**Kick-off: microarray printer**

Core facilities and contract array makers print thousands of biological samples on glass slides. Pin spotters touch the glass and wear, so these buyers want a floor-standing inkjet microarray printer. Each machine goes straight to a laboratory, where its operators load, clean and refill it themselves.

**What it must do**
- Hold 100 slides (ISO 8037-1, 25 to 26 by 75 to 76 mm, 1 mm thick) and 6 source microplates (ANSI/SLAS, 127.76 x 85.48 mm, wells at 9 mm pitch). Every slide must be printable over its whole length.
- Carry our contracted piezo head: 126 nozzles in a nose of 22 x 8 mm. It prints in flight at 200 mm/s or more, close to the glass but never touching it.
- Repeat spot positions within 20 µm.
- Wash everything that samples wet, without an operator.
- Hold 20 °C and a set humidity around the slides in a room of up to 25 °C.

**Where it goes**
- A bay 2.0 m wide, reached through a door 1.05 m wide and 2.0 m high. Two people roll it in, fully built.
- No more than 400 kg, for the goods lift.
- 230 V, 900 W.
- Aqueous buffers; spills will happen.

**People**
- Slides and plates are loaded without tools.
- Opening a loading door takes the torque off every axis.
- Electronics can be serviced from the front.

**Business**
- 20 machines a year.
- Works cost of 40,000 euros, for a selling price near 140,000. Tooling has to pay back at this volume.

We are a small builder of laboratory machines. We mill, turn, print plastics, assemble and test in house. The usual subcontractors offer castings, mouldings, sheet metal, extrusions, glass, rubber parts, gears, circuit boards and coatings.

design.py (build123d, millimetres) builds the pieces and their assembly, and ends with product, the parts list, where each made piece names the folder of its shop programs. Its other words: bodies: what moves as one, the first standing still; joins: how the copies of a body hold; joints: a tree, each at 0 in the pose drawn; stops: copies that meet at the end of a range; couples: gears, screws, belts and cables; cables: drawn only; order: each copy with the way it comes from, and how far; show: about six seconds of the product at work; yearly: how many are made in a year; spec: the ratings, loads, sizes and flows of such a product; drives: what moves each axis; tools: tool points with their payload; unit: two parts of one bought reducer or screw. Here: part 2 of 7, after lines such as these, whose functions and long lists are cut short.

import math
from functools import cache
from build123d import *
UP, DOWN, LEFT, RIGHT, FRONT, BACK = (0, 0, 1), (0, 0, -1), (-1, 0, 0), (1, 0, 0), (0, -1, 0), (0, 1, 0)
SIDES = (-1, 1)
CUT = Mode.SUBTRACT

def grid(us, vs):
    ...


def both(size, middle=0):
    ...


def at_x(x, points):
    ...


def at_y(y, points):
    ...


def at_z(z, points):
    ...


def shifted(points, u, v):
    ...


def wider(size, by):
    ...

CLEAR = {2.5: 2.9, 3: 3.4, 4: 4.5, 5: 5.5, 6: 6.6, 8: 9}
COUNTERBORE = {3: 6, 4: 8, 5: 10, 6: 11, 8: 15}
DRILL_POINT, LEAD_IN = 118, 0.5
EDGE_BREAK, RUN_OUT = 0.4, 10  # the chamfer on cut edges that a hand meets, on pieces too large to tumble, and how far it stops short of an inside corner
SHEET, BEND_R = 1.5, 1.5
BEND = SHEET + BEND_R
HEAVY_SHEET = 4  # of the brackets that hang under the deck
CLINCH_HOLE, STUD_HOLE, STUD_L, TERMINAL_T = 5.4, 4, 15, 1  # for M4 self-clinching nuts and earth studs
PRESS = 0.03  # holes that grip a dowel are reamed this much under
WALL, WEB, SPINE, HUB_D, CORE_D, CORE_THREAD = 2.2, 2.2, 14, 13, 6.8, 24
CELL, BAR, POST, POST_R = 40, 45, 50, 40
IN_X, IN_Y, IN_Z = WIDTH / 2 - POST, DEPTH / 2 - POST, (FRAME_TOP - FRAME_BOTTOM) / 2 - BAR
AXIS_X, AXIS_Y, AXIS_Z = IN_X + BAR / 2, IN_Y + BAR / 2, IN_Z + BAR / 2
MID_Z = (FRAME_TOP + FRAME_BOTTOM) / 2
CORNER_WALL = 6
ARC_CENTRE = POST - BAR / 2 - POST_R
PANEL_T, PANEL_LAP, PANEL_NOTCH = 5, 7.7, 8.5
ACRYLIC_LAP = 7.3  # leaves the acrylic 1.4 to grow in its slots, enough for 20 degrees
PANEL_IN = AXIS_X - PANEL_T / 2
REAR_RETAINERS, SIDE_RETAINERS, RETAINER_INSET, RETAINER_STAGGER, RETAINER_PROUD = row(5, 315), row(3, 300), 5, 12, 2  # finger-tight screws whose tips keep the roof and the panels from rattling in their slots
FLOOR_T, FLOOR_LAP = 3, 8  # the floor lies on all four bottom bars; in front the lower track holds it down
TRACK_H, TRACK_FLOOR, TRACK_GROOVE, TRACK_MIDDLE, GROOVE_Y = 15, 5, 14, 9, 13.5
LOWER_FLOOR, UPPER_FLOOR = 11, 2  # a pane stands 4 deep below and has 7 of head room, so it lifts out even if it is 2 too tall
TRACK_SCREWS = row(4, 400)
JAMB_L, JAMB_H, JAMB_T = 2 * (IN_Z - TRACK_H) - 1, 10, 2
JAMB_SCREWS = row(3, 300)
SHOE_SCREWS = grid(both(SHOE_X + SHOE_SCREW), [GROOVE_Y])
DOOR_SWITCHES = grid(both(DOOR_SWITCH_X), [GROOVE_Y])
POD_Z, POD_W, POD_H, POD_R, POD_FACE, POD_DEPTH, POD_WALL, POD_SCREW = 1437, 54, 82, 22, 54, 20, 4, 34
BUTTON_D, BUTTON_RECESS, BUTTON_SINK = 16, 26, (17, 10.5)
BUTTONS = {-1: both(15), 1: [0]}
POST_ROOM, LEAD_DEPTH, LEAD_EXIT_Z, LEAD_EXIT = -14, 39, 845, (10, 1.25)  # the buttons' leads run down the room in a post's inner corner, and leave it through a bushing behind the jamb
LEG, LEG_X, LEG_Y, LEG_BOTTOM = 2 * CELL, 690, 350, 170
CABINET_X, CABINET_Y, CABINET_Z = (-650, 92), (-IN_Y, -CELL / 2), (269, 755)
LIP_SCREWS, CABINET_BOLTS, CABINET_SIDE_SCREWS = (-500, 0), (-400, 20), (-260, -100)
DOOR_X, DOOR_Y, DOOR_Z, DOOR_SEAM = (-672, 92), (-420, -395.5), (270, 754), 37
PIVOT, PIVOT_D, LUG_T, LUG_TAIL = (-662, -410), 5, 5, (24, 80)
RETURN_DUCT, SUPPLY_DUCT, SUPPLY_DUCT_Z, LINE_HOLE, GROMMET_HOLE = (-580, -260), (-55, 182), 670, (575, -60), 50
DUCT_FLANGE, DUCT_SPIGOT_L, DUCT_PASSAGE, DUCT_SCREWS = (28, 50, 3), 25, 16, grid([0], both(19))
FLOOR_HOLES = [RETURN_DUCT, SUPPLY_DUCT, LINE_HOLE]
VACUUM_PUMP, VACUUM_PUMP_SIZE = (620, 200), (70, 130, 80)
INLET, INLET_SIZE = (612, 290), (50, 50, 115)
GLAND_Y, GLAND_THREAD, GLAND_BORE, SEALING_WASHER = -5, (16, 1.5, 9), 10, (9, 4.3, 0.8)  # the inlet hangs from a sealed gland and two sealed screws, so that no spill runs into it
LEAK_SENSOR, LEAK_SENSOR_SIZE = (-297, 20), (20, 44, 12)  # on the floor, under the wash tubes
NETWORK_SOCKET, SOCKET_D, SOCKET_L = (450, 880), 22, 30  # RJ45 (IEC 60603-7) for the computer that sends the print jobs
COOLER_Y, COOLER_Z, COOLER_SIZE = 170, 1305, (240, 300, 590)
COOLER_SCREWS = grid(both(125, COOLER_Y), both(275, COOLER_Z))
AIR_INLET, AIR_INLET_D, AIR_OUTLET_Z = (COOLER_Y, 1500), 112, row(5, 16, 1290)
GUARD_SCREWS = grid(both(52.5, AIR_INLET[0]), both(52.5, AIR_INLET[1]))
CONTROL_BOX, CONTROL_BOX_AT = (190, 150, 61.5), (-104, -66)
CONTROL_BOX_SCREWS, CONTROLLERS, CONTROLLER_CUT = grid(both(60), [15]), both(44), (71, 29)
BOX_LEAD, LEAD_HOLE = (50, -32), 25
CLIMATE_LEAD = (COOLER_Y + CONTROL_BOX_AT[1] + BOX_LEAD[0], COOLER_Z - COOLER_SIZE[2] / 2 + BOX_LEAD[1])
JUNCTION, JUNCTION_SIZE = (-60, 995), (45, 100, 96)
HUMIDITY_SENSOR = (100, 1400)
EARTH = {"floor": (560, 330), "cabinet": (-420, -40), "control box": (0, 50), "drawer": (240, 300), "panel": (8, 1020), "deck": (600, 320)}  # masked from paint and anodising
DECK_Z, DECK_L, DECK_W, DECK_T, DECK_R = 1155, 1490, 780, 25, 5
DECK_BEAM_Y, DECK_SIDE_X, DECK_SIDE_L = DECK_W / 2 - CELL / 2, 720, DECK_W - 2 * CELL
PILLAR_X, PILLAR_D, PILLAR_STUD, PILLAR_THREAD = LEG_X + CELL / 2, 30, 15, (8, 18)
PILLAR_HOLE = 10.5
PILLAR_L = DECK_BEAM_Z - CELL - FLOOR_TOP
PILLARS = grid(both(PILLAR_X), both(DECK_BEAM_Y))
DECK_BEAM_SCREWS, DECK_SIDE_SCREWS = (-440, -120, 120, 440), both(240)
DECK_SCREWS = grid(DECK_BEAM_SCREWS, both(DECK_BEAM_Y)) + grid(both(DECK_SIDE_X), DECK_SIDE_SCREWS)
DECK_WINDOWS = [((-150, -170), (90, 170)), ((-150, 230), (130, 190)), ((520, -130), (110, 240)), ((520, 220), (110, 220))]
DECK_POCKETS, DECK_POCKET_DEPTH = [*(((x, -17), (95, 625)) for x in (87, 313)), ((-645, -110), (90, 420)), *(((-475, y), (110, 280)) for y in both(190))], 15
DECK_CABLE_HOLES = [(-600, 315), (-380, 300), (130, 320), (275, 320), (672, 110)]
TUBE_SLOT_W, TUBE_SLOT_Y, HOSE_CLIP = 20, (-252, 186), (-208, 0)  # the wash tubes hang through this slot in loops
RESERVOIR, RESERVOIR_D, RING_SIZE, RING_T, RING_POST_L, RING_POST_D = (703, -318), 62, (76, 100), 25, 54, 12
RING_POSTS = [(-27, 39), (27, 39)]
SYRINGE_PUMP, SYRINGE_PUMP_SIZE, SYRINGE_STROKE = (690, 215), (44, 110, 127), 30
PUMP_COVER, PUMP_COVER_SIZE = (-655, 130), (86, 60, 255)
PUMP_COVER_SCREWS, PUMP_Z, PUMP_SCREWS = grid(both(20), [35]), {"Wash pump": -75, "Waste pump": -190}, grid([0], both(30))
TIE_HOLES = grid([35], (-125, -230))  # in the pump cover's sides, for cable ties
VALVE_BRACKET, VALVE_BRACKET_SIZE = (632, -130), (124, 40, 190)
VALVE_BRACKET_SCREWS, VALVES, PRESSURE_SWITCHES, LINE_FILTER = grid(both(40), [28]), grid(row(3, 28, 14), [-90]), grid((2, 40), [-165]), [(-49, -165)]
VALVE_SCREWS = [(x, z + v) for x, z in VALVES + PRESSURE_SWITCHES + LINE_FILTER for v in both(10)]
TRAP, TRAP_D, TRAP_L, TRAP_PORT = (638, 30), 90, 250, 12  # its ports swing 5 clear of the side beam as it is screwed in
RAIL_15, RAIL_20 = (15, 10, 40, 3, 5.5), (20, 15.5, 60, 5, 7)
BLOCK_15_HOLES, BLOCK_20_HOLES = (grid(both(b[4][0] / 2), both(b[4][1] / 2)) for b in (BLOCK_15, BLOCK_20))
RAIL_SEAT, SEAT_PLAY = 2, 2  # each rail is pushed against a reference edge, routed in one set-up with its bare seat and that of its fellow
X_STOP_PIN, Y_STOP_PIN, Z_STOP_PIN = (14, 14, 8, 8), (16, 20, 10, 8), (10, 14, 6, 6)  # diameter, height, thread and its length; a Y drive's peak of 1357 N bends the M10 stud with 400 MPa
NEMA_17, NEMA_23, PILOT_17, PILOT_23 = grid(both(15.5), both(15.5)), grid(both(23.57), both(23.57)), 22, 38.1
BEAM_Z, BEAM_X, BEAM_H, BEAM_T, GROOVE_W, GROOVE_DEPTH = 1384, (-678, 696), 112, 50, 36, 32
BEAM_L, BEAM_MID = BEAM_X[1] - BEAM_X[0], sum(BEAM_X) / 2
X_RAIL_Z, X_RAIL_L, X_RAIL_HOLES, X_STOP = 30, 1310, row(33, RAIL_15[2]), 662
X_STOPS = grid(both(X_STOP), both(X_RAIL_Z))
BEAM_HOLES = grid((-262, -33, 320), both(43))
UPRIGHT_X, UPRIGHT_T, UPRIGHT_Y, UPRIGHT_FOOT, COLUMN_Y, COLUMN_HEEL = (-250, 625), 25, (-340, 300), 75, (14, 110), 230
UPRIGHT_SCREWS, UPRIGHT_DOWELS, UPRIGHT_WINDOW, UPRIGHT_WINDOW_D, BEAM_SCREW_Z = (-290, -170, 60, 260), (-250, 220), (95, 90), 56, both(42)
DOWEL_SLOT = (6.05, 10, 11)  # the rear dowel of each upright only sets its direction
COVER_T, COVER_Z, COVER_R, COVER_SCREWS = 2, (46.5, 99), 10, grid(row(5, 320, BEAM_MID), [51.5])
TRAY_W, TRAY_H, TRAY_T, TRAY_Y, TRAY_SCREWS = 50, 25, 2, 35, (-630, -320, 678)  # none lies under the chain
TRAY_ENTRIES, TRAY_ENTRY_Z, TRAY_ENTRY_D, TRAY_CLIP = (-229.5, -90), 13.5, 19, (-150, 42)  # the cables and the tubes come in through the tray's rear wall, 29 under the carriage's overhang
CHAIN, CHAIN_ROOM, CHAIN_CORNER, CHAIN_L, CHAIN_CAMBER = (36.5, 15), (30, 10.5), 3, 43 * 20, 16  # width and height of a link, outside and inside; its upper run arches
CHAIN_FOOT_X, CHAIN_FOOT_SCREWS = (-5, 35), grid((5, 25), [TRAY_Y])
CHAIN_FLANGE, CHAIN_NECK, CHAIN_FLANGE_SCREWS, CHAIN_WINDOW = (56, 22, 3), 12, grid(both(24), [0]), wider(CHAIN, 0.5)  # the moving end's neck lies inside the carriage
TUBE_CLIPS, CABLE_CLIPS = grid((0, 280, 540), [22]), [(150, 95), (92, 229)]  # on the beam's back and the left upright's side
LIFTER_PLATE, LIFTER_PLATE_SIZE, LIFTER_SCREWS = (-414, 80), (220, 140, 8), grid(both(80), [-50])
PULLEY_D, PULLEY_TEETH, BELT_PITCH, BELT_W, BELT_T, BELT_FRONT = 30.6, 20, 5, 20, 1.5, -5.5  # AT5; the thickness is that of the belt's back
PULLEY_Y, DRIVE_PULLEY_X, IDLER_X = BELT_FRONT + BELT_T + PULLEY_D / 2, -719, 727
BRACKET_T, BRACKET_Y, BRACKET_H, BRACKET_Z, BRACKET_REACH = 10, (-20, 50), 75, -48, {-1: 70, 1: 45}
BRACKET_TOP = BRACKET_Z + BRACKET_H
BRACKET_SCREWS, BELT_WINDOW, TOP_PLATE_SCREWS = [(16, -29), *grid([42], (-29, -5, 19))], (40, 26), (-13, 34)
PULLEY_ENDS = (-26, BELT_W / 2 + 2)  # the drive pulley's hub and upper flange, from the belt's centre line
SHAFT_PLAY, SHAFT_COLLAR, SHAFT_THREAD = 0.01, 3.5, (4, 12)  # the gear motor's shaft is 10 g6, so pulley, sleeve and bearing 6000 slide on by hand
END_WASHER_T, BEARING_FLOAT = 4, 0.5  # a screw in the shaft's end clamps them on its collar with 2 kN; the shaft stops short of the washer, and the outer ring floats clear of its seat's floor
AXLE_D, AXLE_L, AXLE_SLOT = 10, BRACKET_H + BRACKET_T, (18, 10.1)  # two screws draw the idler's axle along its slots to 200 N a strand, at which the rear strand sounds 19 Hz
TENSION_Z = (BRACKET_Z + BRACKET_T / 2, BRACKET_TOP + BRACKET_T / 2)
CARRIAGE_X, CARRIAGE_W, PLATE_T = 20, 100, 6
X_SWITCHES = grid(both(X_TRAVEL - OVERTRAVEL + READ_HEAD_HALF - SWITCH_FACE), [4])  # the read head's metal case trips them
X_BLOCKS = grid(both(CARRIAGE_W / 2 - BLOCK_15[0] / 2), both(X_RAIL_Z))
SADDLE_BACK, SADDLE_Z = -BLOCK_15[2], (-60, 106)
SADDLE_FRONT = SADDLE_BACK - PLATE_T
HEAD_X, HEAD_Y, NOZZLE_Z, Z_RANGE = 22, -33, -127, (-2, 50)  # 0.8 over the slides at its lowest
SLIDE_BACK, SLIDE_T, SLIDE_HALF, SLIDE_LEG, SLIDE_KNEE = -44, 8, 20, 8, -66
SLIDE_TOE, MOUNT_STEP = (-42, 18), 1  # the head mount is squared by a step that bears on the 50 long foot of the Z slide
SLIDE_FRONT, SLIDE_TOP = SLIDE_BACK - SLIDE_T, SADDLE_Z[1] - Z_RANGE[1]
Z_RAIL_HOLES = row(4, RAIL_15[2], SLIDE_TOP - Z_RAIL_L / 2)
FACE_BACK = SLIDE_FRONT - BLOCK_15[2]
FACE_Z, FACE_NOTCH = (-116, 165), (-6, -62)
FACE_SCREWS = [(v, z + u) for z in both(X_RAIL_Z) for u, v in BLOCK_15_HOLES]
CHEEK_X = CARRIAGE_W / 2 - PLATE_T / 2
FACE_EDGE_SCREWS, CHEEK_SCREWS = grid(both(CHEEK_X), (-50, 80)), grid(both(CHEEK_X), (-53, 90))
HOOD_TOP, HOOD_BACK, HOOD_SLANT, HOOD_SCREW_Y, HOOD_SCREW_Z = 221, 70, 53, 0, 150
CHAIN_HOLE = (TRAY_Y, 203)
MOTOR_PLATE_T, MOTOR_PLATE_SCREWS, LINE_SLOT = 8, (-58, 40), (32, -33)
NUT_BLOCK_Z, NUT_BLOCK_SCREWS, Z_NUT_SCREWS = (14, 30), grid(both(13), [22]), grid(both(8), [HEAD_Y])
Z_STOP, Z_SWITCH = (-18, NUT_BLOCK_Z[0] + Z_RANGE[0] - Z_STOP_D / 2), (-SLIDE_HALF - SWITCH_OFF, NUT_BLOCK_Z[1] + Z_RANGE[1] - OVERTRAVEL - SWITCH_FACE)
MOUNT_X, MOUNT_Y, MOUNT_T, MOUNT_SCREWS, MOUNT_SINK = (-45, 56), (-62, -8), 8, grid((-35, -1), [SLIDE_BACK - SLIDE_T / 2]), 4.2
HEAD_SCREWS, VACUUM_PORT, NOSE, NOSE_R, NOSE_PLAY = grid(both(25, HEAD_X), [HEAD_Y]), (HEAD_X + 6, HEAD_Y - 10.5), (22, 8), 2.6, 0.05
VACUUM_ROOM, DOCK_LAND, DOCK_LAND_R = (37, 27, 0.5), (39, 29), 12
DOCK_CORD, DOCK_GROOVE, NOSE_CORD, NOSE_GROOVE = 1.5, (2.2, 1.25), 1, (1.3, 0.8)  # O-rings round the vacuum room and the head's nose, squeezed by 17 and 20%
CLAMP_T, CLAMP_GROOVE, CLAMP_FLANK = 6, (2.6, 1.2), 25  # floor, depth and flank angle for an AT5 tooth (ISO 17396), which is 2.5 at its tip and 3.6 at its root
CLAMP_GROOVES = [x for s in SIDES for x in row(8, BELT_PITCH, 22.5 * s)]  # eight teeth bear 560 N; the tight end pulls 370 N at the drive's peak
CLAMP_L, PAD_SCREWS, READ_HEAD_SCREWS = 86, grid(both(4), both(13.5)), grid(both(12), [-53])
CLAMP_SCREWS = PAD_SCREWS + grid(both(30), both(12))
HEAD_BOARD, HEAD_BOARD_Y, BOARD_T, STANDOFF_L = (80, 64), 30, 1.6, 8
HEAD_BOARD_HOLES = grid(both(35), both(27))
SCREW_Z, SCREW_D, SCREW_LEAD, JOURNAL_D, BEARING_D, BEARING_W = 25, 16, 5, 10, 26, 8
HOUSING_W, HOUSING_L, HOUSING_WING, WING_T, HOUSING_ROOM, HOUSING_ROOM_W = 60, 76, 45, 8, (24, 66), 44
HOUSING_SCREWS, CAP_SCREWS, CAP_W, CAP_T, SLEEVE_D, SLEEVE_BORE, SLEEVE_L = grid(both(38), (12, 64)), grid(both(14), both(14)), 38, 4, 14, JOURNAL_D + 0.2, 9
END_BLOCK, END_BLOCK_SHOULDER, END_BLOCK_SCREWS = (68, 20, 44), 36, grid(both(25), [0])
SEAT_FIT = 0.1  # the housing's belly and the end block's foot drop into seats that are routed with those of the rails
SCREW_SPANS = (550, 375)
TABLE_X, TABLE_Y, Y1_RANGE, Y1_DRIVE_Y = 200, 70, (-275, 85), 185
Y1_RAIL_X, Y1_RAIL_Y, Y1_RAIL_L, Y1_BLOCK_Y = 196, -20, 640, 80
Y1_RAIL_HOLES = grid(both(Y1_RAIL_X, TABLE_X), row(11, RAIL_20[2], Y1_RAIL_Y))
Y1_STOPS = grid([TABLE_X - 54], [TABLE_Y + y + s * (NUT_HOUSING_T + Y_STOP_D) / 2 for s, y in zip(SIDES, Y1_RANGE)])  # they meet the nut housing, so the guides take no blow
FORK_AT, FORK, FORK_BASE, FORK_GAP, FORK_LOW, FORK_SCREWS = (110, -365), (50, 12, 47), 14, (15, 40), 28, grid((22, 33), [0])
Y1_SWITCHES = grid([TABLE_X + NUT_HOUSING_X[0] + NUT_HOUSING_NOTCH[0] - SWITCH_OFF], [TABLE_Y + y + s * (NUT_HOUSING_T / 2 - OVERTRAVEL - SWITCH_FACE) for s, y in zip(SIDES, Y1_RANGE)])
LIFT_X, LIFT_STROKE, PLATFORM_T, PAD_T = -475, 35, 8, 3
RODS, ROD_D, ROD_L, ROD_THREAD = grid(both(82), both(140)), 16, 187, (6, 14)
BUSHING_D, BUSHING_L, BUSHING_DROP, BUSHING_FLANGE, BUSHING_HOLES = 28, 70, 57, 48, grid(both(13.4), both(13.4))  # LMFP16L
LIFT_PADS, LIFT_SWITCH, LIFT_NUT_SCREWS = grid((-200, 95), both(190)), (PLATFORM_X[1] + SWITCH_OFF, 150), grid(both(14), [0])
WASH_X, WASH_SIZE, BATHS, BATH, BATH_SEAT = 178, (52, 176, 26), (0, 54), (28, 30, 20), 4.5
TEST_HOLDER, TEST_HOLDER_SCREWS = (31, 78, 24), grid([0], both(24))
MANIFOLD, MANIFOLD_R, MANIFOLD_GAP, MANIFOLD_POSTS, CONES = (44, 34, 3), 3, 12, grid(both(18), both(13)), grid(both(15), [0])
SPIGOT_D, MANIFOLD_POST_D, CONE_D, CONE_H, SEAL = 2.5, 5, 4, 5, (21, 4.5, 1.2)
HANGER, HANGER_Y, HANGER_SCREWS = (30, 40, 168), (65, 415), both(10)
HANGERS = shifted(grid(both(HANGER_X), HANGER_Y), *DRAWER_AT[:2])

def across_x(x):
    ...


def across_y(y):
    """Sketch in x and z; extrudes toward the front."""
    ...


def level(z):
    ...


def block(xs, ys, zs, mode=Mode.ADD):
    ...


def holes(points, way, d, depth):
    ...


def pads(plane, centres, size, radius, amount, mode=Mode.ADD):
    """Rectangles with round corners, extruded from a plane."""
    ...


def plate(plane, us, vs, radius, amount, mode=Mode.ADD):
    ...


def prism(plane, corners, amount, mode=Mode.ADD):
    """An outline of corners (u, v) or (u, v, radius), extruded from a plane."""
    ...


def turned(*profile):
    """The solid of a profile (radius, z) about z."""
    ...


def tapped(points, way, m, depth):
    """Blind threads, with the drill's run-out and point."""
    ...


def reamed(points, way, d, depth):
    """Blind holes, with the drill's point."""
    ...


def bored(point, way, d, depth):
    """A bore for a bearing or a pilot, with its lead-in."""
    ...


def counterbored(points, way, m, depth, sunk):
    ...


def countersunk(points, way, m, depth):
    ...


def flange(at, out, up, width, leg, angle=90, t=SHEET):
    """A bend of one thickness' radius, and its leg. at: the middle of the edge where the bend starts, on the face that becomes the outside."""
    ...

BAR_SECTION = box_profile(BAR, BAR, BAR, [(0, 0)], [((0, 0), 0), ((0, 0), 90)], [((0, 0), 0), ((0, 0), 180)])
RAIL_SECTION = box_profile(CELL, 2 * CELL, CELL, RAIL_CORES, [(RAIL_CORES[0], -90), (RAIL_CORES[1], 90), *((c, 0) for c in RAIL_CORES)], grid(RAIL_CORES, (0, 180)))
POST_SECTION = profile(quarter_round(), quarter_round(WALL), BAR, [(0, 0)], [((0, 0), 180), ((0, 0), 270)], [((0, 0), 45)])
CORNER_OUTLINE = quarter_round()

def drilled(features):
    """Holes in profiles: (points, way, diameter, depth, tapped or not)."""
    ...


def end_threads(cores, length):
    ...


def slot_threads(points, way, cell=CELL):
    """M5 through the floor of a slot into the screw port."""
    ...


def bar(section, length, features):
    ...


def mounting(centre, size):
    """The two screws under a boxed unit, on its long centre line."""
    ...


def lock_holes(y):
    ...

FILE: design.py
def make_cabinet_door():
    (x0, x1), (y0, y1), (z0, z1) = DOOR_X, DOOR_Y, DOOR_Z
    with BuildPart() as part:
        block((x0 + BEND, x1 - BEND), (y0, y0 + SHEET), (z0 + BEND, z1 - BEND))
        for x, out, relief in ((x0 + BEND, LEFT, 4.5), (x1 - BEND, RIGHT, 0)):  # the hinge side swings past the leg's bolt heads
            flange((x, y0, (z0 + z1) / 2), out, BACK, z1 - z0 - 2 * BEND, y1 - y0 - BEND - relief)
        for z, out in ((z0 + BEND, DOWN), (z1 - BEND, UP)):
            flange(((x0 + x1) / 2, y0, z), out, BACK, x1 - x0 - 2 * BEND, y1 - y0 - BEND)
        holes(at_z(z0, [PIVOT]), UP, PIVOT_D + 0.3, z1 - z0)
        lock_holes(y0)
    return part.part


def make_lock_strip():
    with BuildPart() as part:
        plate(across_y(DOOR_Y[0]), (DOOR_SEAM, DOOR_X[1] - BEND), (DOOR_Z[0] + BEND, DOOR_Z[1] - BEND), 2, SHEET)
        chamfer(part.faces().sort_by(Axis.Y)[0].edges(), EDGE_BREAK)
        lock_holes(DOOR_Y[0] - SHEET)
    return part.part


def make_door_lug():
    """Its origin is the door's pivot; its tail is welded along the cabinet's side wall."""
    wall, (w, length) = CABINET_X[0] - PIVOT[0], LUG_TAIL
    with BuildPart() as part:
        prism(level(0), [(-8, -8, 7), (20, -8, 4), (wall + w, 12, 4), (wall + w, length, 4), (wall + 1, length, 4), (wall + 1, 12, 4), (-8, 12, 7)], LUG_T)
        holes([(0, 0, 0)], UP, PIVOT_D - PRESS, LUG_T)
    return part.part


def make_control_box():
    """A pan that the cooler's underside closes; it shuts in the terminals of the two climate controllers."""
    w, d, h = CONTROL_BOX
    with BuildPart() as part:
        block(both(w / 2 - BEND), both(d / 2 - BEND), (-h, SHEET - h))
        for s in SIDES:
            flange((0, s * (d / 2 - BEND), -h), (0, s, 0), UP, w - 2 * BEND, h - BEND)
            flange((s * (w / 2 - BEND), 0, -h), (s, 0, 0), UP, d - 2 * BEND, h - BEND)
        holes(at_z(-h, CONTROL_BOX_SCREWS), UP, CLEAR[4], SHEET)
        holes(at_z(-h, [EARTH["control box"]]), UP, STUD_HOLE, SHEET)
        holes(at_x(w / 2, [BOX_LEAD]), LEFT, LEAD_HOLE, SHEET)
        pads(across_y(-d / 2 + SHEET), grid(CONTROLLERS, [-h / 2 - 4]), CONTROLLER_CUT, 0, SHEET, CUT)
    return part.part


# ---------------------------------------------------------------- enclosure


def retainer_holes(places):
    """M4 toward the edge of the panel in each of a bar's two slots."""
    inset, depth = BAR / 2 - RETAINER_INSET, BAR / 2
    return [(at_y(BAR / 2, grid(places, [inset])), FRONT, 4, depth, True), (at_z(BAR / 2, shifted(grid(places, [inset]), RETAINER_STAGGER, 0)), DOWN, 4, depth, True)]


REAR_BAR_HOLES = end_threads([(0, 0)], 2 * IN_X) + retainer_holes(REAR_RETAINERS)
FRONT_BAR_HOLES = end_threads([(0, 0)], 2 * IN_X) + slot_threads(at_z(BAR / 2, grid(TRACK_SCREWS, [0])), DOWN, BAR) + slot_threads(at_y(BAR / 2, grid(LIP_SCREWS, [0])), FRONT, BAR)
TOP_BAR_HOLES = end_threads([(0, 0)], 2 * IN_Y) + retainer_holes(SIDE_RETAINERS)
LEG_BOLTS = [y for s in SIDES for y in both(CELL / 2, s * LEG_Y)]
BOTTOM_BAR_HOLES = end_threads([(0, 0)], 2 * IN_Y) + [(at_y(-BAR / 2, grid(LEG_BOLTS, [0])), BACK, CLEAR[8], BAR, False)]


def make_front_bar():
    return bar(BAR_SECTION, 2 * IN_X, FRONT_BAR_HOLES)


def make_rear_bar():
    return bar(BAR_SECTION, 2 * IN_X, REAR_BAR_HOLES)


def make_top_side_bar():
    return bar(BAR_SECTION, 2 * IN_Y, TOP_BAR_HOLES)


def make_bottom_side_bar():
    return bar(BAR_SECTION, 2 * IN_Y, BOTTOM_BAR_HOLES)


ON_POST = Plane((ARC_CENTRE, ARC_CENTRE, POD_Z - MID_Z), x_dir=(-1, 1, 0), z_dir=(1, 1, 0))
INTO_POST = tuple(-ON_POST.z_dir)


def under_pod(heights):
    return [tuple(ON_POST.from_local_coords((0, h, POST_R))) for h in heights]


def post_holes(side):
    """side: -1 the left front post, 1 the right one, 0 a rear post. Each button has a recess, and behind it a hole for its lead."""
    features = [([(0, 0, s * IN_Z)], (0, 0, -s), 8, CORE_THREAD, True) for s in SIDES]
    if side:
        jamb = (at_x if side < 0 else at_y)(-BAR / 2, grid([0], JAMB_SCREWS))
        way_out = (at_y if side < 0 else at_x)(-BAR / 2, [(POST_ROOM, LEAD_EXIT_Z - MID_Z)])
        features += slot_threads(jamb, RIGHT if side < 0 else BACK, BAR)
        features += [(under_pod(BUTTONS[side]), INTO_POST, *BUTTON_SINK, False), (under_pod(BUTTONS[side]), INTO_POST, 6, LEAD_DEPTH, False), (under_pod(both(POD_SCREW)), INTO_POST, 4, 23, True)]
        features += [(way_out, BACK if side < 0 else RIGHT, LEAD_EXIT[0], WALL + 1, False)]
    return features


def make_post(side):
    with BuildPart() as part:
        extrude(POST_SECTION, IN_Z, both=True)
        drilled(post_holes(side))
        if side:
            reamed(under_pod(BUTTONS[side]), INTO_POST, *BUTTON_SINK)
    return part.part


CORNER_SEATS = [(tuple((BAR / 2 - CORNER_WALL) * v for v in way), way) for way in (LEFT, FRONT, DOWN)]


def make_corner_block():
    with BuildPart() as part:
        extrude(CORNER_OUTLINE, BAR / 2, both=True)
        for seat, way in CORNER_SEATS:
            holes([seat], way, CLEAR[8], CORNER_WALL)
            holes([seat], -Vector(way), COUNTERBORE[8], POST)
    return part.part


def make_pod(side):
    """Saddles the post's round corner; z runs outward from the centre of that round."""
    with BuildPart() as part:
        pads(level(POD_FACE), [(0, 0)], (POD_W, POD_H), POD_R, -POD_DEPTH)
        chamfer(part.faces().sort_by(Axis.Z)[-1].edges(), 1.5)
        holes([(0, -POD_H, 0)], BACK, 2 * POST_R, 2 * POD_H)
        holes(at_z(POD_FACE, grid([0], BUTTONS[side])), DOWN, BUTTON_D + 0.4, POD_FACE)
        holes(at_z(POD_FACE - POD_WALL, grid([0], BUTTONS[side])), DOWN, BUTTON_RECESS, POD_FACE)
        holes(at_z(POD_FACE, grid([0], both(POD_SCREW))), DOWN, CLEAR[4], POD_FACE)
    return part.part


def panel(half_u, half_v, lap=ACRYLIC_LAP):
    """A panel that laps into the slots round an opening, notched at the corner blocks."""
    u, v = half_u + lap, half_v + lap
    pads(level(-PANEL_T / 2), [(0, 0)], (2 * u, 2 * v), 0, PANEL_T)
    pads(level(-PANEL_T / 2), grid(both(u), both(v)), (2 * PANEL_NOTCH,) * 2, 2, PANEL_T, CUT)


def make_roof():
    with BuildPart() as part:
        panel(IN_X, IN_Y)
    return part.part


def make_rear_panel():
    with BuildPart() as part:
        panel(IN_X, IN_Z)
        holes(at_z(PANEL_T, shifted([HUMIDITY_SENSOR], 0, -MID_Z)), DOWN, CLEAR[4], 2 * PANEL_T)
        holes(at_z(PANEL_T, shifted([NETWORK_SOCKET], 0, -MID_Z)), DOWN, SOCKET_D + 0.5, 2 * PANEL_T)
    return part.part


def make_right_panel():
    with BuildPart() as part:
        panel(IN_Y, IN_Z)
    return part.part


JUNCTION_SCREWS = grid(both(35, JUNCTION[0]), [JUNCTION[1]])


def make_left_panel():
    """Carries the cooler, which draws air through the round opening and returns it through the slots."""
    with BuildPart() as part:
        panel(IN_Y, IN_Z, PANEL_LAP)
        for points, d in ((COOLER_SCREWS, CLEAR[6]), (GUARD_SCREWS + JUNCTION_SCREWS, CLEAR[4]), ([AIR_INLET], AIR_INLET_D), ([CLIMATE_LEAD], LEAD_HOLE), ([EARTH["panel"]], 4)):
            holes(at_z(PANEL_T, shifted(points, 0, -MID_Z)), DOWN, d, 2 * PANEL_T)
        pads(level(-PANEL_T), grid([COOLER_Y + 40], [z - MID_Z for z in AIR_OUTLET_Z]), (160, 8), 4, 2 * PANEL_T, CUT)
    return part.part


FLOOR_SCREWS = mounting(VACUUM_PUMP, VACUUM_PUMP_SIZE) + mounting(LEAK_SENSOR, LEAK_SENSOR_SIZE)
INLET_SCREWS, GLAND = grid(both(15, INLET[0]), [INLET[1] + 15]), (INLET[0], INLET[1] + GLAND_Y)


def make_floor():
    with BuildPart() as part:
        plate(level(0), both(PANEL_IN - 1), (-IN_Y - FLOOR_LAP, AXIS_Y - PANEL_T / 2 - 1), 2, FLOOR_T)
        pads(level(0), grid(both(AXIS_X), both(AXIS_Y)), (BAR + 2, BAR + 2), 2, FLOOR_T, CUT)
        for points, d in ((PILLARS, CLEAR[8]), (FLOOR_HOLES, GROMMET_HOLE), (FLOOR_SCREWS + INLET_SCREWS, CLEAR[4]), ([GLAND], GLAND_THREAD[0] + 0.3), ([EARTH["floor"]], STUD_HOLE)):
            holes(at_z(0, points), UP, d, FLOOR_T)
    return part.part


UPPER_TRACK_HOLES = [(at_z(0, grid(TRACK_SCREWS, [0])), UP, CLEAR[5], TRACK_FLOOR, False)]
LOWER_TRACK_HOLES = UPPER_TRACK_HOLES + [(at_z(LOWER_FLOOR, points), DOWN, m, TRACK_FLOOR + 2, True) for points, m in ((SHOE_SCREWS, 4), (DOOR_SWITCHES, 3))]
JAMB_HOLES = [(at_z(0, grid(JAMB_SCREWS, [0])), UP, CLEAR[5], JAMB_T, False)]
CHAIN_TRAY_HOLES = [(at_z(0, grid(TRAY_SCREWS, [0]) + shifted([TRAY_CLIP], -BEAM_MID, -TRAY_Y)), UP, CLEAR[4], TRAY_T, False), (at_z(0, shifted(CHAIN_FOOT_SCREWS, -BEAM_MID, -TRAY_Y)), UP, CLEAR[3], TRAY_T, False),
                    (at_y(TRAY_W / 2, shifted(grid(TRAY_ENTRIES, [TRAY_ENTRY_Z]), -BEAM_MID, 0)), FRONT, TRAY_ENTRY_D, TRAY_T, False)]


def track_section(floor, step=0):
    """The doors run in the front groove, the middle pane stands in the rear one; a high floor is hollow below. The rear wall stands on what lies in the step."""
    with BuildSketch() as section:
        Rectangle(BAR, TRACK_H, align=(Align.CENTER, Align.MIN))
        with Locations((0, TRACK_FLOOR)):
            Rectangle(TRACK_MIDDLE, TRACK_H, align=(Align.CENTER, Align.MIN), mode=CUT)
        with Locations(*grid(both(GROOVE_Y), (floor, floor - TRACK_FLOOR - TRACK_H))):
            Rectangle(TRACK_GROOVE, TRACK_H, align=(Align.CENTER, Align.MIN), mode=CUT)
        if step:
            with Locations((BAR / 2, 0)):
                Rectangle(TRACK_GROOVE, 2 * step, mode=CUT)
    return section.sketch


LOWER_TRACK_SECTION, UPPER_TRACK_SECTION = track_section(LOWER_FLOOR, FLOOR_T), track_section(UPPER_FLOOR)


def make_lower_track():
    return bar(LOWER_TRACK_SECTION, 2 * IN_X, LOWER_TRACK_HOLES)


def make_upper_track():
    return bar(UPPER_TRACK_SECTION, 2 * IN_X, UPPER_TRACK_HOLES)


def channel(length, width, height, wall, features):
    with BuildPart() as part:
        block(both(length / 2), both(width / 2), (0, height))
        block(both(length / 2), both(width / 2 - wall), (wall, height), CUT)
        drilled(features)
    return part.part


def make_jamb():
    return channel(JAMB_L, BAR, JAMB_H, JAMB_T, JAMB_HOLES)


# ---------------------------------------------------------------- deck

DECK_BEAM_HOLES = slot_threads(at_z(CELL, grid(DECK_BEAM_SCREWS, [0])), DOWN) + [(at_z(CELL, grid(both(PILLAR_X), [0])), DOWN, PILLAR_HOLE, 2 * CELL, False)]
DECK_SIDE_HOLES = slot_threads(at_z(CELL, grid(DECK_SIDE_SCREWS, [0])), DOWN)
PILLAR_HOLES = [([(0, -PILLAR_D / 2, 25)], BACK, 6.5, PILLAR_D, False)]  # for a tommy bar
BUSHINGS = shifted(RODS, LIFT_X, 0)
BUSHING_SCREWS = [p for centre in BUSHINGS for p in shifted(BUSHING_HOLES, *centre)]
SYRINGE_SCREWS = grid([SYRINGE_PUMP[0] - 8], both(40, SYRINGE_PUMP[1]))
DECK_HANGER_SCREWS = [(x, y + v) for x, y in HANGERS for v in HANGER_SCREWS]


def axis_seats(rail_xs, rail_y, rail, length, drive, span, rear):
    """The seats of one Y axis. The left wall of a rail's seat is its reference edge."""
    x, y = drive
    pads(level(0), shifted(grid(rail_xs, [rail_y]), SEAT_PLAY / 2, 0), (rail[0] + SEAT_PLAY, length + 10), 4.5, -RAIL_SEAT, CUT)
    pads(level(0), [(x, y - span)], (END_BLOCK[0] + SEAT_FIT, END_BLOCK[1] + 10), 4.5, -RAIL_SEAT, CUT)
    plate(level(0), both((HOUSING_W + SEAT_FIT) / 2, x), (y - 10, rear), 7, SCREW_Z - HOUSING_W / 2 - 0.5, CUT)


def make_deck_beam():
    return bar(RAIL_SECTION, DECK_L, DECK_BEAM_HOLES)


def make_deck_side_beam():
    return bar(RAIL_SECTION, DECK_SIDE_L, DECK_SIDE_HOLES)


def make_pillar():
    r, stud = PILLAR_D / 2, 4
    with BuildPart() as part:
        add(turned((0, -PILLAR_STUD), (stud - 1, -PILLAR_STUD), (stud, 1 - PILLAR_STUD), (stud, 0), (r - 0.5, 0), (r, 0.5), (r, PILLAR_L - 0.5), (r - 0.5, PILLAR_L), (0, PILLAR_L)))
        tapped([(0, 0, PILLAR_L)], DOWN, *PILLAR_THREAD)
        drilled(PILLAR_HOLES)
    return part.part


def make_deck():
    """Its origin is the middle of the top face."""
    top, under = lambda points: at_z(0, points), lambda points: at_z(-DECK_T, points)
    with BuildPart() as part:
        pads(level(0), [(0, 0)], (DECK_L, DECK_W), DECK_R, -DECK_T)
        for centre, size in DECK_WINDOWS:
            pads(level(0), [centre], size, 12, -DECK_T, CUT)
        for centre, size in DECK_POCKETS:
            pads(level(-DECK_T), [centre], size, 12, DECK_POCKET_DEPTH, CUT)
        axis_seats(both(Y1_RAIL_X, TABLE_X), Y1_RAIL_Y, RAIL_20, Y1_RAIL_L, (TABLE_X, Y1_DRIVE_Y), SCREW_SPANS[0], Y1_DRIVE_Y + HOUSING_L + 112)
        plate(level(0), both(TUBE_SLOT_W / 2, LIFT_X + WASH_X), TUBE_SLOT_Y, TUBE_SLOT_W, -DECK_T, CUT)
        holes(top([SUPPLY_DUCT]), DOWN, DUCT_PASSAGE, DECK_T)
        holes(top(DECK_CABLE_HOLES), DOWN, 24, DECK_T)
        holes(top(BUSHINGS), DOWN, BUSHING_D + 0.5, DECK_T)  # the bushings line up on their rods before they are tightened
        holes(top([(LIFT_X, 0)]), DOWN, 14, DECK_T)
        counterbored(top(PILLARS), DOWN, 8, DECK_T, 9)
        counterbored(top(DECK_SCREWS), DOWN, 5, DECK_T, 6)
        counterbored(top(DECK_HANGER_SCREWS), DOWN, 6, DECK_T, 7)
        holes(top(grid(UPRIGHT_X, UPRIGHT_SCREWS)), DOWN, CLEAR[8], DECK_T)
        holes(top(grid(UPRIGHT_X, UPRIGHT_DOWELS[:1])), DOWN, 6, DECK_T)
        pads(level(0), grid(UPRIGHT_X, UPRIGHT_DOWELS[1:]), DOWEL_SLOT, DOWEL_SLOT[0], -DOWEL_SLOT[2], CUT)
        holes(top(SYRINGE_SCREWS), DOWN, CLEAR[4], DECK_T)
        tapped(at_z(-RAIL_SEAT, Y1_RAIL_HOLES + shifted(END_BLOCK_SCREWS, TABLE_X, Y1_DRIVE_Y - SCREW_SPANS[0])), DOWN, 5, 12)
        tapped(top(shifted(HOUSING_SCREWS, TABLE_X, Y1_DRIVE_Y) + shifted(RING_POSTS, *RESERVOIR)), DOWN, 5, 12)
        tapped(top(Y1_STOPS), DOWN, Y_STOP_PIN[2], 12)
        tapped(top(shifted(FORK_SCREWS, *FORK_AT)), DOWN, 4, 8)
        tapped(top(Y1_SWITCHES + shifted([LIFT_SWITCH], LIFT_X, 0)), DOWN, 3, 8)
        tapped(under(BUSHING_SCREWS + shifted(LIFT_NUT_SCREWS, LIFT_X, 0) + shifted(PUMP_COVER_SCREWS, *PUMP_COVER) + shifted(VALVE_BRACKET_SCREWS, *VALVE_BRACKET)
                     + shifted(DUCT_SCREWS, *SUPPLY_DUCT) + [EARTH["deck"], HOSE_CLIP]), UP, 4, 10)
        tapped(under([TRAP]), UP, 8, 14)
    return part.part


def make_reservoir_ring():
    with BuildPart() as part:
        plate(level(0), both(RING_SIZE[0] / 2), (-RING_SIZE[0] / 2, RING_SIZE[1] / 2), 10, RING_T)
        holes([(0, 0, 0)], UP, RESERVOIR_D + 1, RING_T)
        counterbored(at_z(RING_T, RING_POSTS), DOWN, 5, RING_T, 8)
    return part.part


def spacer(d, bore, length):
    r = d / 2
    with BuildPart() as part:
        add(turned((0, 0), (r - 0.3, 0), (r, 0.3), (r, length - 0.3), (r - 0.3, length), (0, length)))
        holes([(0, 0, 0)], UP, bore, length)
    return part.part


def make_ring_post():
    return spacer(RING_POST_D, CLEAR[5], RING_POST_L)


def make_pump_cover():
    """Hangs under the deck and carries the wash and waste pumps behind its front wall."""
    (w, d, h), t, bend = PUMP_COVER_SIZE, HEAVY_SHEET, 2 * HEAVY_SHEET
    with BuildPart() as part:
        block(both(w / 2 - bend), (0, t), (-h, -bend))
        for s in SIDES:
            flange((s * (w / 2 - bend), 0, -(h + bend) / 2), (s, 0, 0), BACK, h - bend, d - bend, t=t)
        flange((0, 0, -bend), UP, BACK, w - 2 * bend, d - bend, t=t)
        holes(at_z(0, PUMP_COVER_SCREWS), DOWN, CLEAR[4], t)
        holes([p for z in PUMP_Z.values() for p in at_y(0, shifted(PUMP_SCREWS, 0, z))], BACK, CLEAR[4], t)
        holes(at_x(-w / 2, TIE_HOLES), RIGHT, 8, w)
    return part.part


def make_valve_bracket():
    (w, d, h), t, bend = VALVE_BRACKET_SIZE, HEAVY_SHEET, 2 * HEAVY_SHEET
    with BuildPart() as part:
        block(both(w / 2), (0, t), (-h, -bend))
        flange((0, 0, -bend), UP, BACK, w, d - bend, t=t)
        holes(at_z(0, VALVE_BRACKET_SCREWS), DOWN, CLEAR[4], t)
        holes(at_y(0, VALVE_SCREWS), BACK, CLEAR[3], t)
    return part.part

# ---------------------------------------------------------------- bridge


def make_upright():
    (front, back), (near, far) = UPRIGHT_Y, COLUMN_Y
    ledge, top = both(BEAM_H / 2, BEAM_Z - DECK_Z)
    with BuildPart() as part:
        prism(across_x(-UPRIGHT_T / 2), [(front, 0), (back, 0), (back, UPRIGHT_FOOT, 8), (COLUMN_HEEL, UPRIGHT_FOOT, 30), (far, ledge - 5, 20), (far, top, 8), (BEAM_T, top), (BEAM_T, ledge),
                                         (near, ledge), (near, UPRIGHT_FOOT, 7), (front, UPRIGHT_FOOT, 8)], UPRIGHT_T)
        holes(at_x(-UPRIGHT_T / 2, [(BEAM_T - 7, ledge)]), RIGHT, 14, UPRIGHT_T)  # relief for the beam's edge
        holes(at_x(-UPRIGHT_T / 2, [UPRIGHT_WINDOW]), RIGHT, UPRIGHT_WINDOW_D, UPRIGHT_T)
        holes(at_y(far, grid([0], [BEAM_Z - DECK_Z + z for z in BEAM_SCREW_Z])), FRONT, CLEAR[8], far - BEAM_T)
        tapped(at_z(0, grid([0], UPRIGHT_SCREWS)), UP, 8, 18)
        reamed(at_z(0, grid([0], UPRIGHT_DOWELS)), UP, 6 - PRESS, 14)
        tapped(at_z(UPRIGHT_FOOT, shifted(TEST_HOLDER_SCREWS, 0, HEAD_Y)), DOWN, 4, 10)
        tapped(at_x(UPRIGHT_T / 2, CABLE_CLIPS), LEFT, 4, 10)
    return part.part


def make_beam():
    """Its origin is on the centre line of the face that carries the rails; the belt runs in the groove."""
    with BuildPart() as part:
        block(BEAM_X, (0, BEAM_T), both(BEAM_H / 2))
        block(BEAM_X, (-RAIL_SEAT, 0), both(X_RAIL_Z - RAIL_15[0] / 2))  # the rails' reference edges
        block(BEAM_X, (-RAIL_SEAT, GROOVE_DEPTH), both(GROOVE_W / 2), CUT)
        holes(at_y(0, BEAM_HOLES), BACK, CLEAR[5], BEAM_T)
        tapped(at_y(BEAM_T, TUBE_CLIPS), FRONT, 4, 10)
        tapped(at_z(BEAM_H / 2, CHAIN_FOOT_SCREWS), DOWN, 3, 8)
        tapped(at_y(0, grid(X_RAIL_HOLES, both(X_RAIL_Z)) + COVER_SCREWS), BACK, 3, 8)
        tapped(at_y(0, X_STOPS), BACK, X_STOP_PIN[2], X_STOP_PIN[3] + 1)
        tapped(at_y(BEAM_T, grid(UPRIGHT_X, BEAM_SCREW_Z)), FRONT, 8, 22)
        tapped(at_z(BEAM_H / 2, shifted(grid(TRAY_SCREWS, [TRAY_Y]), BEAM_MID, 0) + [TRAY_CLIP]), DOWN, 4, 10)
        tapped(at_z(-BEAM_H / 2, X_SWITCHES), UP, 3, 8)
        tapped(at_z(-BEAM_H / 2, shifted(LIFTER_SCREWS, *LIFTER_PLATE)), UP, 5, 12)
        for x, way in zip(BEAM_X, (RIGHT, LEFT)):
            tapped(at_x(x, BRACKET_SCREWS), way, 5, 12)
    return part.part


def make_cover_strip():
    with BuildPart() as part:
        plate(across_y(0), BEAM_X, COVER_Z, COVER_R, COVER_T)
        holes(at_y(0, COVER_SCREWS), FRONT, CLEAR[3], COVER_T)
    return part.part


def make_chain_tray():
    return channel(BEAM_L, TRAY_W, TRAY_H, TRAY_T, CHAIN_TRAY_HOLES)


def make_lifter_plate():
    """Takes the optional lid lifter."""
    with BuildPart() as part:
        pads(level(0), [(0, 0)], LIFTER_PLATE_SIZE, 8, LIFTER_PLATE_SIZE[2])
        holes(at_z(0, LIFTER_SCREWS), UP, CLEAR[5], LIFTER_PLATE_SIZE[2])
        pads(level(0), [(0, 20)], (60, 30), 10, LIFTER_PLATE_SIZE[2], CUT)
    return part.part


def pulley_on(side):
    """In the frame of the bracket at that end of the beam."""
    return BEAM_X[0] - DRIVE_PULLEY_X if side < 0 else IDLER_X - BEAM_X[1], side * PULLEY_Y


def tension_hole(z):
    return [([(BRACKET_REACH[1], PULLEY_Y, z)], LEFT, CLEAR[4], BRACKET_REACH[1] - pulley_on(1)[0], False)]


def axle_slot(z):
    pads(level(z - BRACKET_T / 2), [pulley_on(1)], AXLE_SLOT, AXLE_D, BRACKET_T, CUT)
    drilled(tension_hole(z))


def make_belt_bracket(side):
    """An angle on the beam's end: side -1 carries the motor, side 1 the lower end of the idler's axle."""
    pulley, width = pulley_on(side), [side * y for y in BRACKET_Y]
    with BuildPart() as part:
        block((0, BRACKET_T), width, (BRACKET_Z, BRACKET_TOP))
        block((0, BRACKET_REACH[side]), width, (BRACKET_Z, BRACKET_Z + BRACKET_T))
        pads(across_x(0), [(pulley[1], 0)], BELT_WINDOW, 5, BRACKET_T, CUT)
        holes([(0, side * y, z) for y, z in BRACKET_SCREWS], RIGHT, CLEAR[5], BRACKET_T)
        tapped([(BRACKET_T / 2, side * y, BRACKET_TOP) for y in TOP_PLATE_SCREWS], DOWN, 5, 12)
        if side < 0:
            bored((*pulley, BRACKET_Z), UP, PILOT_23 + 0.1, BRACKET_T)
            holes(at_z(BRACKET_Z, shifted(NEMA_23, *pulley)), UP, 4, BRACKET_T)
        else:
            axle_slot(TENSION_Z[0])
    return part.part


def make_top_plate(side):
    """Butts on the beam's end and holds a pulley's shaft above the belt: side -1 in a bearing, side 1 in a slot."""
    top = BRACKET_TOP + BRACKET_T
    with BuildPart() as part:
        plate(level(BRACKET_TOP), (0, BRACKET_REACH[side]), sorted(side * y for y in BRACKET_Y), 2, BRACKET_T)
        holes([(BRACKET_T / 2, side * y, top) for y in TOP_PLATE_SCREWS], DOWN, CLEAR[5], BRACKET_T)
        if side < 0:
            bored((*pulley_on(side), top), DOWN, BEARING_D, BEARING_W + BEARING_FLOAT)
            holes([(*pulley_on(side), top)], DOWN, BEARING_D - 4, BRACKET_T)
        else:
            axle_slot(TENSION_Z[1])
    return part.part


PULLEY_SLEEVE_L, SHAFT_L = BRACKET_TOP + BRACKET_T - BEARING_W - PULLEY_ENDS[1], AXLE_L - BEARING_FLOAT


def make_pulley_sleeve():
    return spacer(SLEEVE_D, SLEEVE_BORE, PULLEY_SLEEVE_L)


def make_end_washer():
    """Bears on the inner ring of the drive pulley's bearing."""
    with BuildPart() as part:
        add(spacer(SLEEVE_D, CLEAR[SHAFT_THREAD[0]], END_WASHER_T))
        countersunk([(0, 0, END_WASHER_T)], DOWN, SHAFT_THREAD[0], END_WASHER_T)
    return part.part


AXLE_HOLES = [([(AXLE_D / 2, 0, z - BRACKET_Z) for z in TENSION_Z], LEFT, 4, AXLE_D + 2, True)]


def make_idler_axle():
    r = AXLE_D / 2 - 0.02
    with BuildPart() as part:
        add(turned((0, 0), (r - LEAD_IN, 0), (r, LEAD_IN), (r, AXLE_L - LEAD_IN), (r - LEAD_IN, AXLE_L), (0, AXLE_L)))
        drilled(AXLE_HOLES)
    return part.part


# ---------------------------------------------------------------- carriage

SADDLE_SCREWS = [(x + u, z + v) for x, z in X_BLOCKS for u, v in BLOCK_15_HOLES]
MOTOR_PLATE_MID = SADDLE_Z[1] + MOTOR_PLATE_T / 2


def make_saddle():
    with BuildPart() as part:
        plate(across_y(SADDLE_BACK), both(CARRIAGE_W / 2), SADDLE_Z, 0, PLATE_T)
        counterbored(at_y(SADDLE_FRONT, SADDLE_SCREWS + CLAMP_SCREWS + READ_HEAD_SCREWS), BACK, 3, PLATE_T, 3.2)
        holes(at_y(SADDLE_FRONT, CHEEK_SCREWS), BACK, CLEAR[3], PLATE_T)
        holes(at_y(SADDLE_FRONT, [Z_STOP]), BACK, Z_STOP_PIN[2], PLATE_T)
        holes(at_y(SADDLE_FRONT, [Z_SWITCH]), BACK, 3, PLATE_T)
    return part.part


def make_belt_pad():
    """Stands between the saddle and the belt; its ears pass between the guide blocks."""
    half, wide, ear, tall = CLAMP_L / 2, BELT_W / 2, 7.5, 17
    quarter = [(half, wide), (ear, wide, 3), (ear, tall, 2)]
    upper = quarter + [(-c[0], *c[1:]) for c in reversed(quarter)]
    with BuildPart() as part:
        prism(across_y(BELT_FRONT), upper + [(-c[0], -c[1], *c[2:]) for c in upper], BELT_FRONT - SADDLE_BACK)
        holes(at_y(SADDLE_BACK, PAD_SCREWS), BACK, CLEAR[3], BELT_FRONT - SADDLE_BACK)
    return part.part


def make_belt_clamp(flank=CLAMP_FLANK):
    """Its grooves take eight teeth of each end of the belt."""
    face, (floor, depth) = BELT_FRONT + BELT_T, CLAMP_GROOVE
    mouth = floor + 2 * depth * math.tan(math.radians(flank))
    with BuildPart() as part:
        pads(across_y(face), [(0, 0)], (CLAMP_L, GROOVE_W - 2), 1, -CLAMP_T)
        with BuildSketch():
            with Locations(*grid(CLAMP_GROOVES, [face])):
                Polygon((-mouth / 2, 0), (mouth / 2, 0), (floor / 2, depth), (-floor / 2, depth), align=None)
        extrude(amount=GROOVE_W / 2, both=True, mode=CUT)
        pads(across_y(face), grid([0], both(BELT_W)), (2 * CLAMP_L, BELT_W), 0, -depth, CUT)
        holes(at_y(face, CLAMP_SCREWS), BACK, 3, CLAMP_T)
    return part.part


HOOD_KNEE = FACE_BACK + HOOD_SLANT - PLATE_T + 2


def make_cheek():
    top = HOOD_TOP - SHEET
    with BuildPart() as part:
        prism(across_x(-PLATE_T / 2), [(FACE_BACK, SADDLE_Z[0]), (SADDLE_FRONT, SADDLE_Z[0]), (SADDLE_FRONT, SADDLE_Z[1]), (HOOD_BACK, SADDLE_Z[1]), (HOOD_BACK, top, 3),
                                       (HOOD_KNEE, top, 4), (FACE_BACK, top - HOOD_KNEE + FACE_BACK)], PLATE_T)
        holes(at_x(-PLATE_T / 2, [(SADDLE_FRONT + 2, SADDLE_Z[1] - 2)]), RIGHT, 7, PLATE_T)  # relief for the saddle's edge
        pads(across_x(-PLATE_T / 2), [CHAIN_HOLE], CHAIN_WINDOW, CHAIN_CORNER + 0.25, PLATE_T, CUT)
        holes(at_x(-PLATE_T / 2, shifted(CHAIN_FLANGE_SCREWS, *CHAIN_HOLE)), RIGHT, 3, PLATE_T)
        holes(at_x(-PLATE_T / 2, grid(MOTOR_PLATE_SCREWS, [MOTOR_PLATE_MID + 1])), RIGHT, CLEAR[3], PLATE_T)
        tapped(at_y(FACE_BACK, [(0, z) for x, z in FACE_EDGE_SCREWS if x > 0]), BACK, 3, 8)
        tapped(at_y(SADDLE_FRONT, [(0, z) for x, z in CHEEK_SCREWS if x > 0]), FRONT, 3, 8)
        tapped([(0, HOOD_SCREW_Y, top)], DOWN, 3, 6)
        tapped([(0, HOOD_BACK, HOOD_SCREW_Z)], FRONT, 3, 6)
    return part.part


def make_hood():
    start = HOOD_KNEE + BEND_R * math.tan(math.pi / 8)
    with BuildPart() as part:
        block(both(CARRIAGE_W / 2), (start, HOOD_BACK - BEND_R), (HOOD_TOP - SHEET, HOOD_TOP))
        flange((0, start, HOOD_TOP), FRONT, DOWN, CARRIAGE_W, HOOD_SLANT * math.sqrt(2) - 1, 45)
        flange((0, HOOD_BACK - BEND_R, HOOD_TOP), BACK, DOWN, CARRIAGE_W, HOOD_TOP - BEND - SADDLE_Z[1])
        holes(at_z(HOOD_TOP, grid(both(CHEEK_X), [HOOD_SCREW_Y])), DOWN, CLEAR[3] - 0.2, SHEET)
        holes(at_y(HOOD_BACK, grid(both(CHEEK_X), [HOOD_SCREW_Z])), BACK, CLEAR[3] - 0.2, SHEET)
    return part.part


def make_front_plate():
    half, (bottom, top), (x, z) = CARRIAGE_W / 2, FACE_Z, FACE_NOTCH
    with BuildPart() as part:
        prism(across_y(FACE_BACK), [(-half, bottom, 2), (x, bottom, 2), (x, z, 12), (half, z, 2), (half, top), (-half, top)], PLATE_T)
        counterbored(at_y(FACE_BACK - PLATE_T, FACE_SCREWS), BACK, 3, PLATE_T, 3.2)
        holes(at_y(FACE_BACK - PLATE_T, FACE_EDGE_SCREWS), BACK, CLEAR[3], PLATE_T)
    return part.part


def make_motor_plate():
    half, (low, high) = CARRIAGE_W / 2 - PLATE_T, (SADDLE_Z[1], SADDLE_Z[1] + MOTOR_PLATE_T)
    with BuildPart() as part:
        plate(level(low), both(half), (FACE_BACK + 1, HOOD_BACK - 1), 2, MOTOR_PLATE_T)
        holes([(0, HEAD_Y, low)], UP, PILOT_17 + 0.1, MOTOR_PLATE_T)
        counterbored(at_z(low, shifted(NEMA_17, 0, HEAD_Y)), UP, 3, MOTOR_PLATE_T, 3.5)
        pads(level(low), [LINE_SLOT], (16, 20), 6, MOTOR_PLATE_T, CUT)
        holes(at_z(high, shifted(HEAD_BOARD_HOLES, 0, HEAD_BOARD_Y)), DOWN, 3, MOTOR_PLATE_T)
        for s in SIDES:
            tapped(at_x(s * half, grid(MOTOR_PLATE_SCREWS, [MOTOR_PLATE_MID + 1])), (-s, 0, 0), 3, 6)
    return part.part


MOUNT_TOP = NOZZLE_Z + MOUNT_T


def make_z_slide():
    foot, (toe, instep) = MOUNT_TOP - MOUNT_STEP, SLIDE_TOE
    with BuildPart() as part:
        prism(across_y(SLIDE_BACK), [(toe, foot), (SLIDE_LEG, foot), (SLIDE_LEG, SLIDE_KNEE, 7), (SLIDE_HALF, SLIDE_KNEE, 2), (SLIDE_HALF, SLIDE_TOP), (-SLIDE_HALF, SLIDE_TOP),
                                     (-SLIDE_HALF, foot + instep, 7), (toe, foot + instep, 2)], SLIDE_T)
        holes(at_y(SLIDE_FRONT, grid([0], Z_RAIL_HOLES)), BACK, 3, SLIDE_T)
        holes(at_y(SLIDE_FRONT, NUT_BLOCK_SCREWS), BACK, CLEAR[3], SLIDE_T)
        tapped(at_z(foot, MOUNT_SCREWS), UP, 4, 11)
    return part.part


def make_z_nut_block():
    low, high = NUT_BLOCK_Z
    with BuildPart() as part:
        plate(level(low), both(SLIDE_HALF), (SLIDE_BACK, SADDLE_FRONT - 2), 1, high - low)
        holes([(0, HEAD_Y, low)], UP, 10.2, high - low)
        holes(at_z(low, Z_NUT_SCREWS), UP, CLEAR[3], high - low)
        tapped(at_y(SLIDE_BACK, NUT_BLOCK_SCREWS), BACK, 3, 10)
    return part.part


def make_head_mount():
    """Surrounds the nozzle face. The manifold's cones centre in its blind holes, and the manifold's top closes the vacuum room on the dock ring."""
    head = [(HEAD_X, HEAD_Y)]
    with BuildPart() as part:
        plate(level(NOZZLE_Z), MOUNT_X, MOUNT_Y, 3, MOUNT_T)
        pads(level(NOZZLE_Z), head, wider(DOCK_LAND, 2 * DOCK_GROOVE[0]), DOCK_LAND_R + DOCK_GROOVE[0], DOCK_GROOVE[1], CUT)
        pads(level(NOZZLE_Z), head, DOCK_LAND, DOCK_LAND_R, DOCK_GROOVE[1])
        pads(level(NOZZLE_Z), head, VACUUM_ROOM, DOCK_LAND_R - 1, VACUUM_ROOM[2], CUT)
        pads(level(NOZZLE_Z), head, wider(NOSE, NOSE_PLAY), NOSE_R, MOUNT_T, CUT)
        pads(level(MOUNT_TOP), head, wider(NOSE, 2 * NOSE_GROOVE[0]), NOSE_R + NOSE_GROOVE[0], -NOSE_GROOVE[1], CUT)
        plate(level(MOUNT_TOP), (MOUNT_X[0] - 10, SLIDE_LEG + 5), (MOUNT_Y[0] - 10, SLIDE_BACK), 4.5, -MOUNT_STEP, CUT)
        reamed(at_z(NOZZLE_Z, shifted(CONES, HEAD_X, HEAD_Y)), UP, CONE_D + 0.1, CONE_H)
        holes(at_z(NOZZLE_Z, HEAD_SCREWS), UP, 3, MOUNT_T)
        holes(at_z(NOZZLE_Z, [VACUUM_PORT]), UP, 5, MOUNT_T)
        counterbored(at_z(NOZZLE_Z, MOUNT_SCREWS), UP, 4, MOUNT_T, MOUNT_SINK)
    return part.part


def board(size, mounting_holes):
    with BuildPart() as part:
        pads(level(0), [(0, 0)], size, 0, BOARD_T)
        holes(at_z(0, mounting_holes), UP, 3.2, BOARD_T)
    return part.part


def make_head_board():
    return board(HEAD_BOARD, HEAD_BOARD_HOLES)
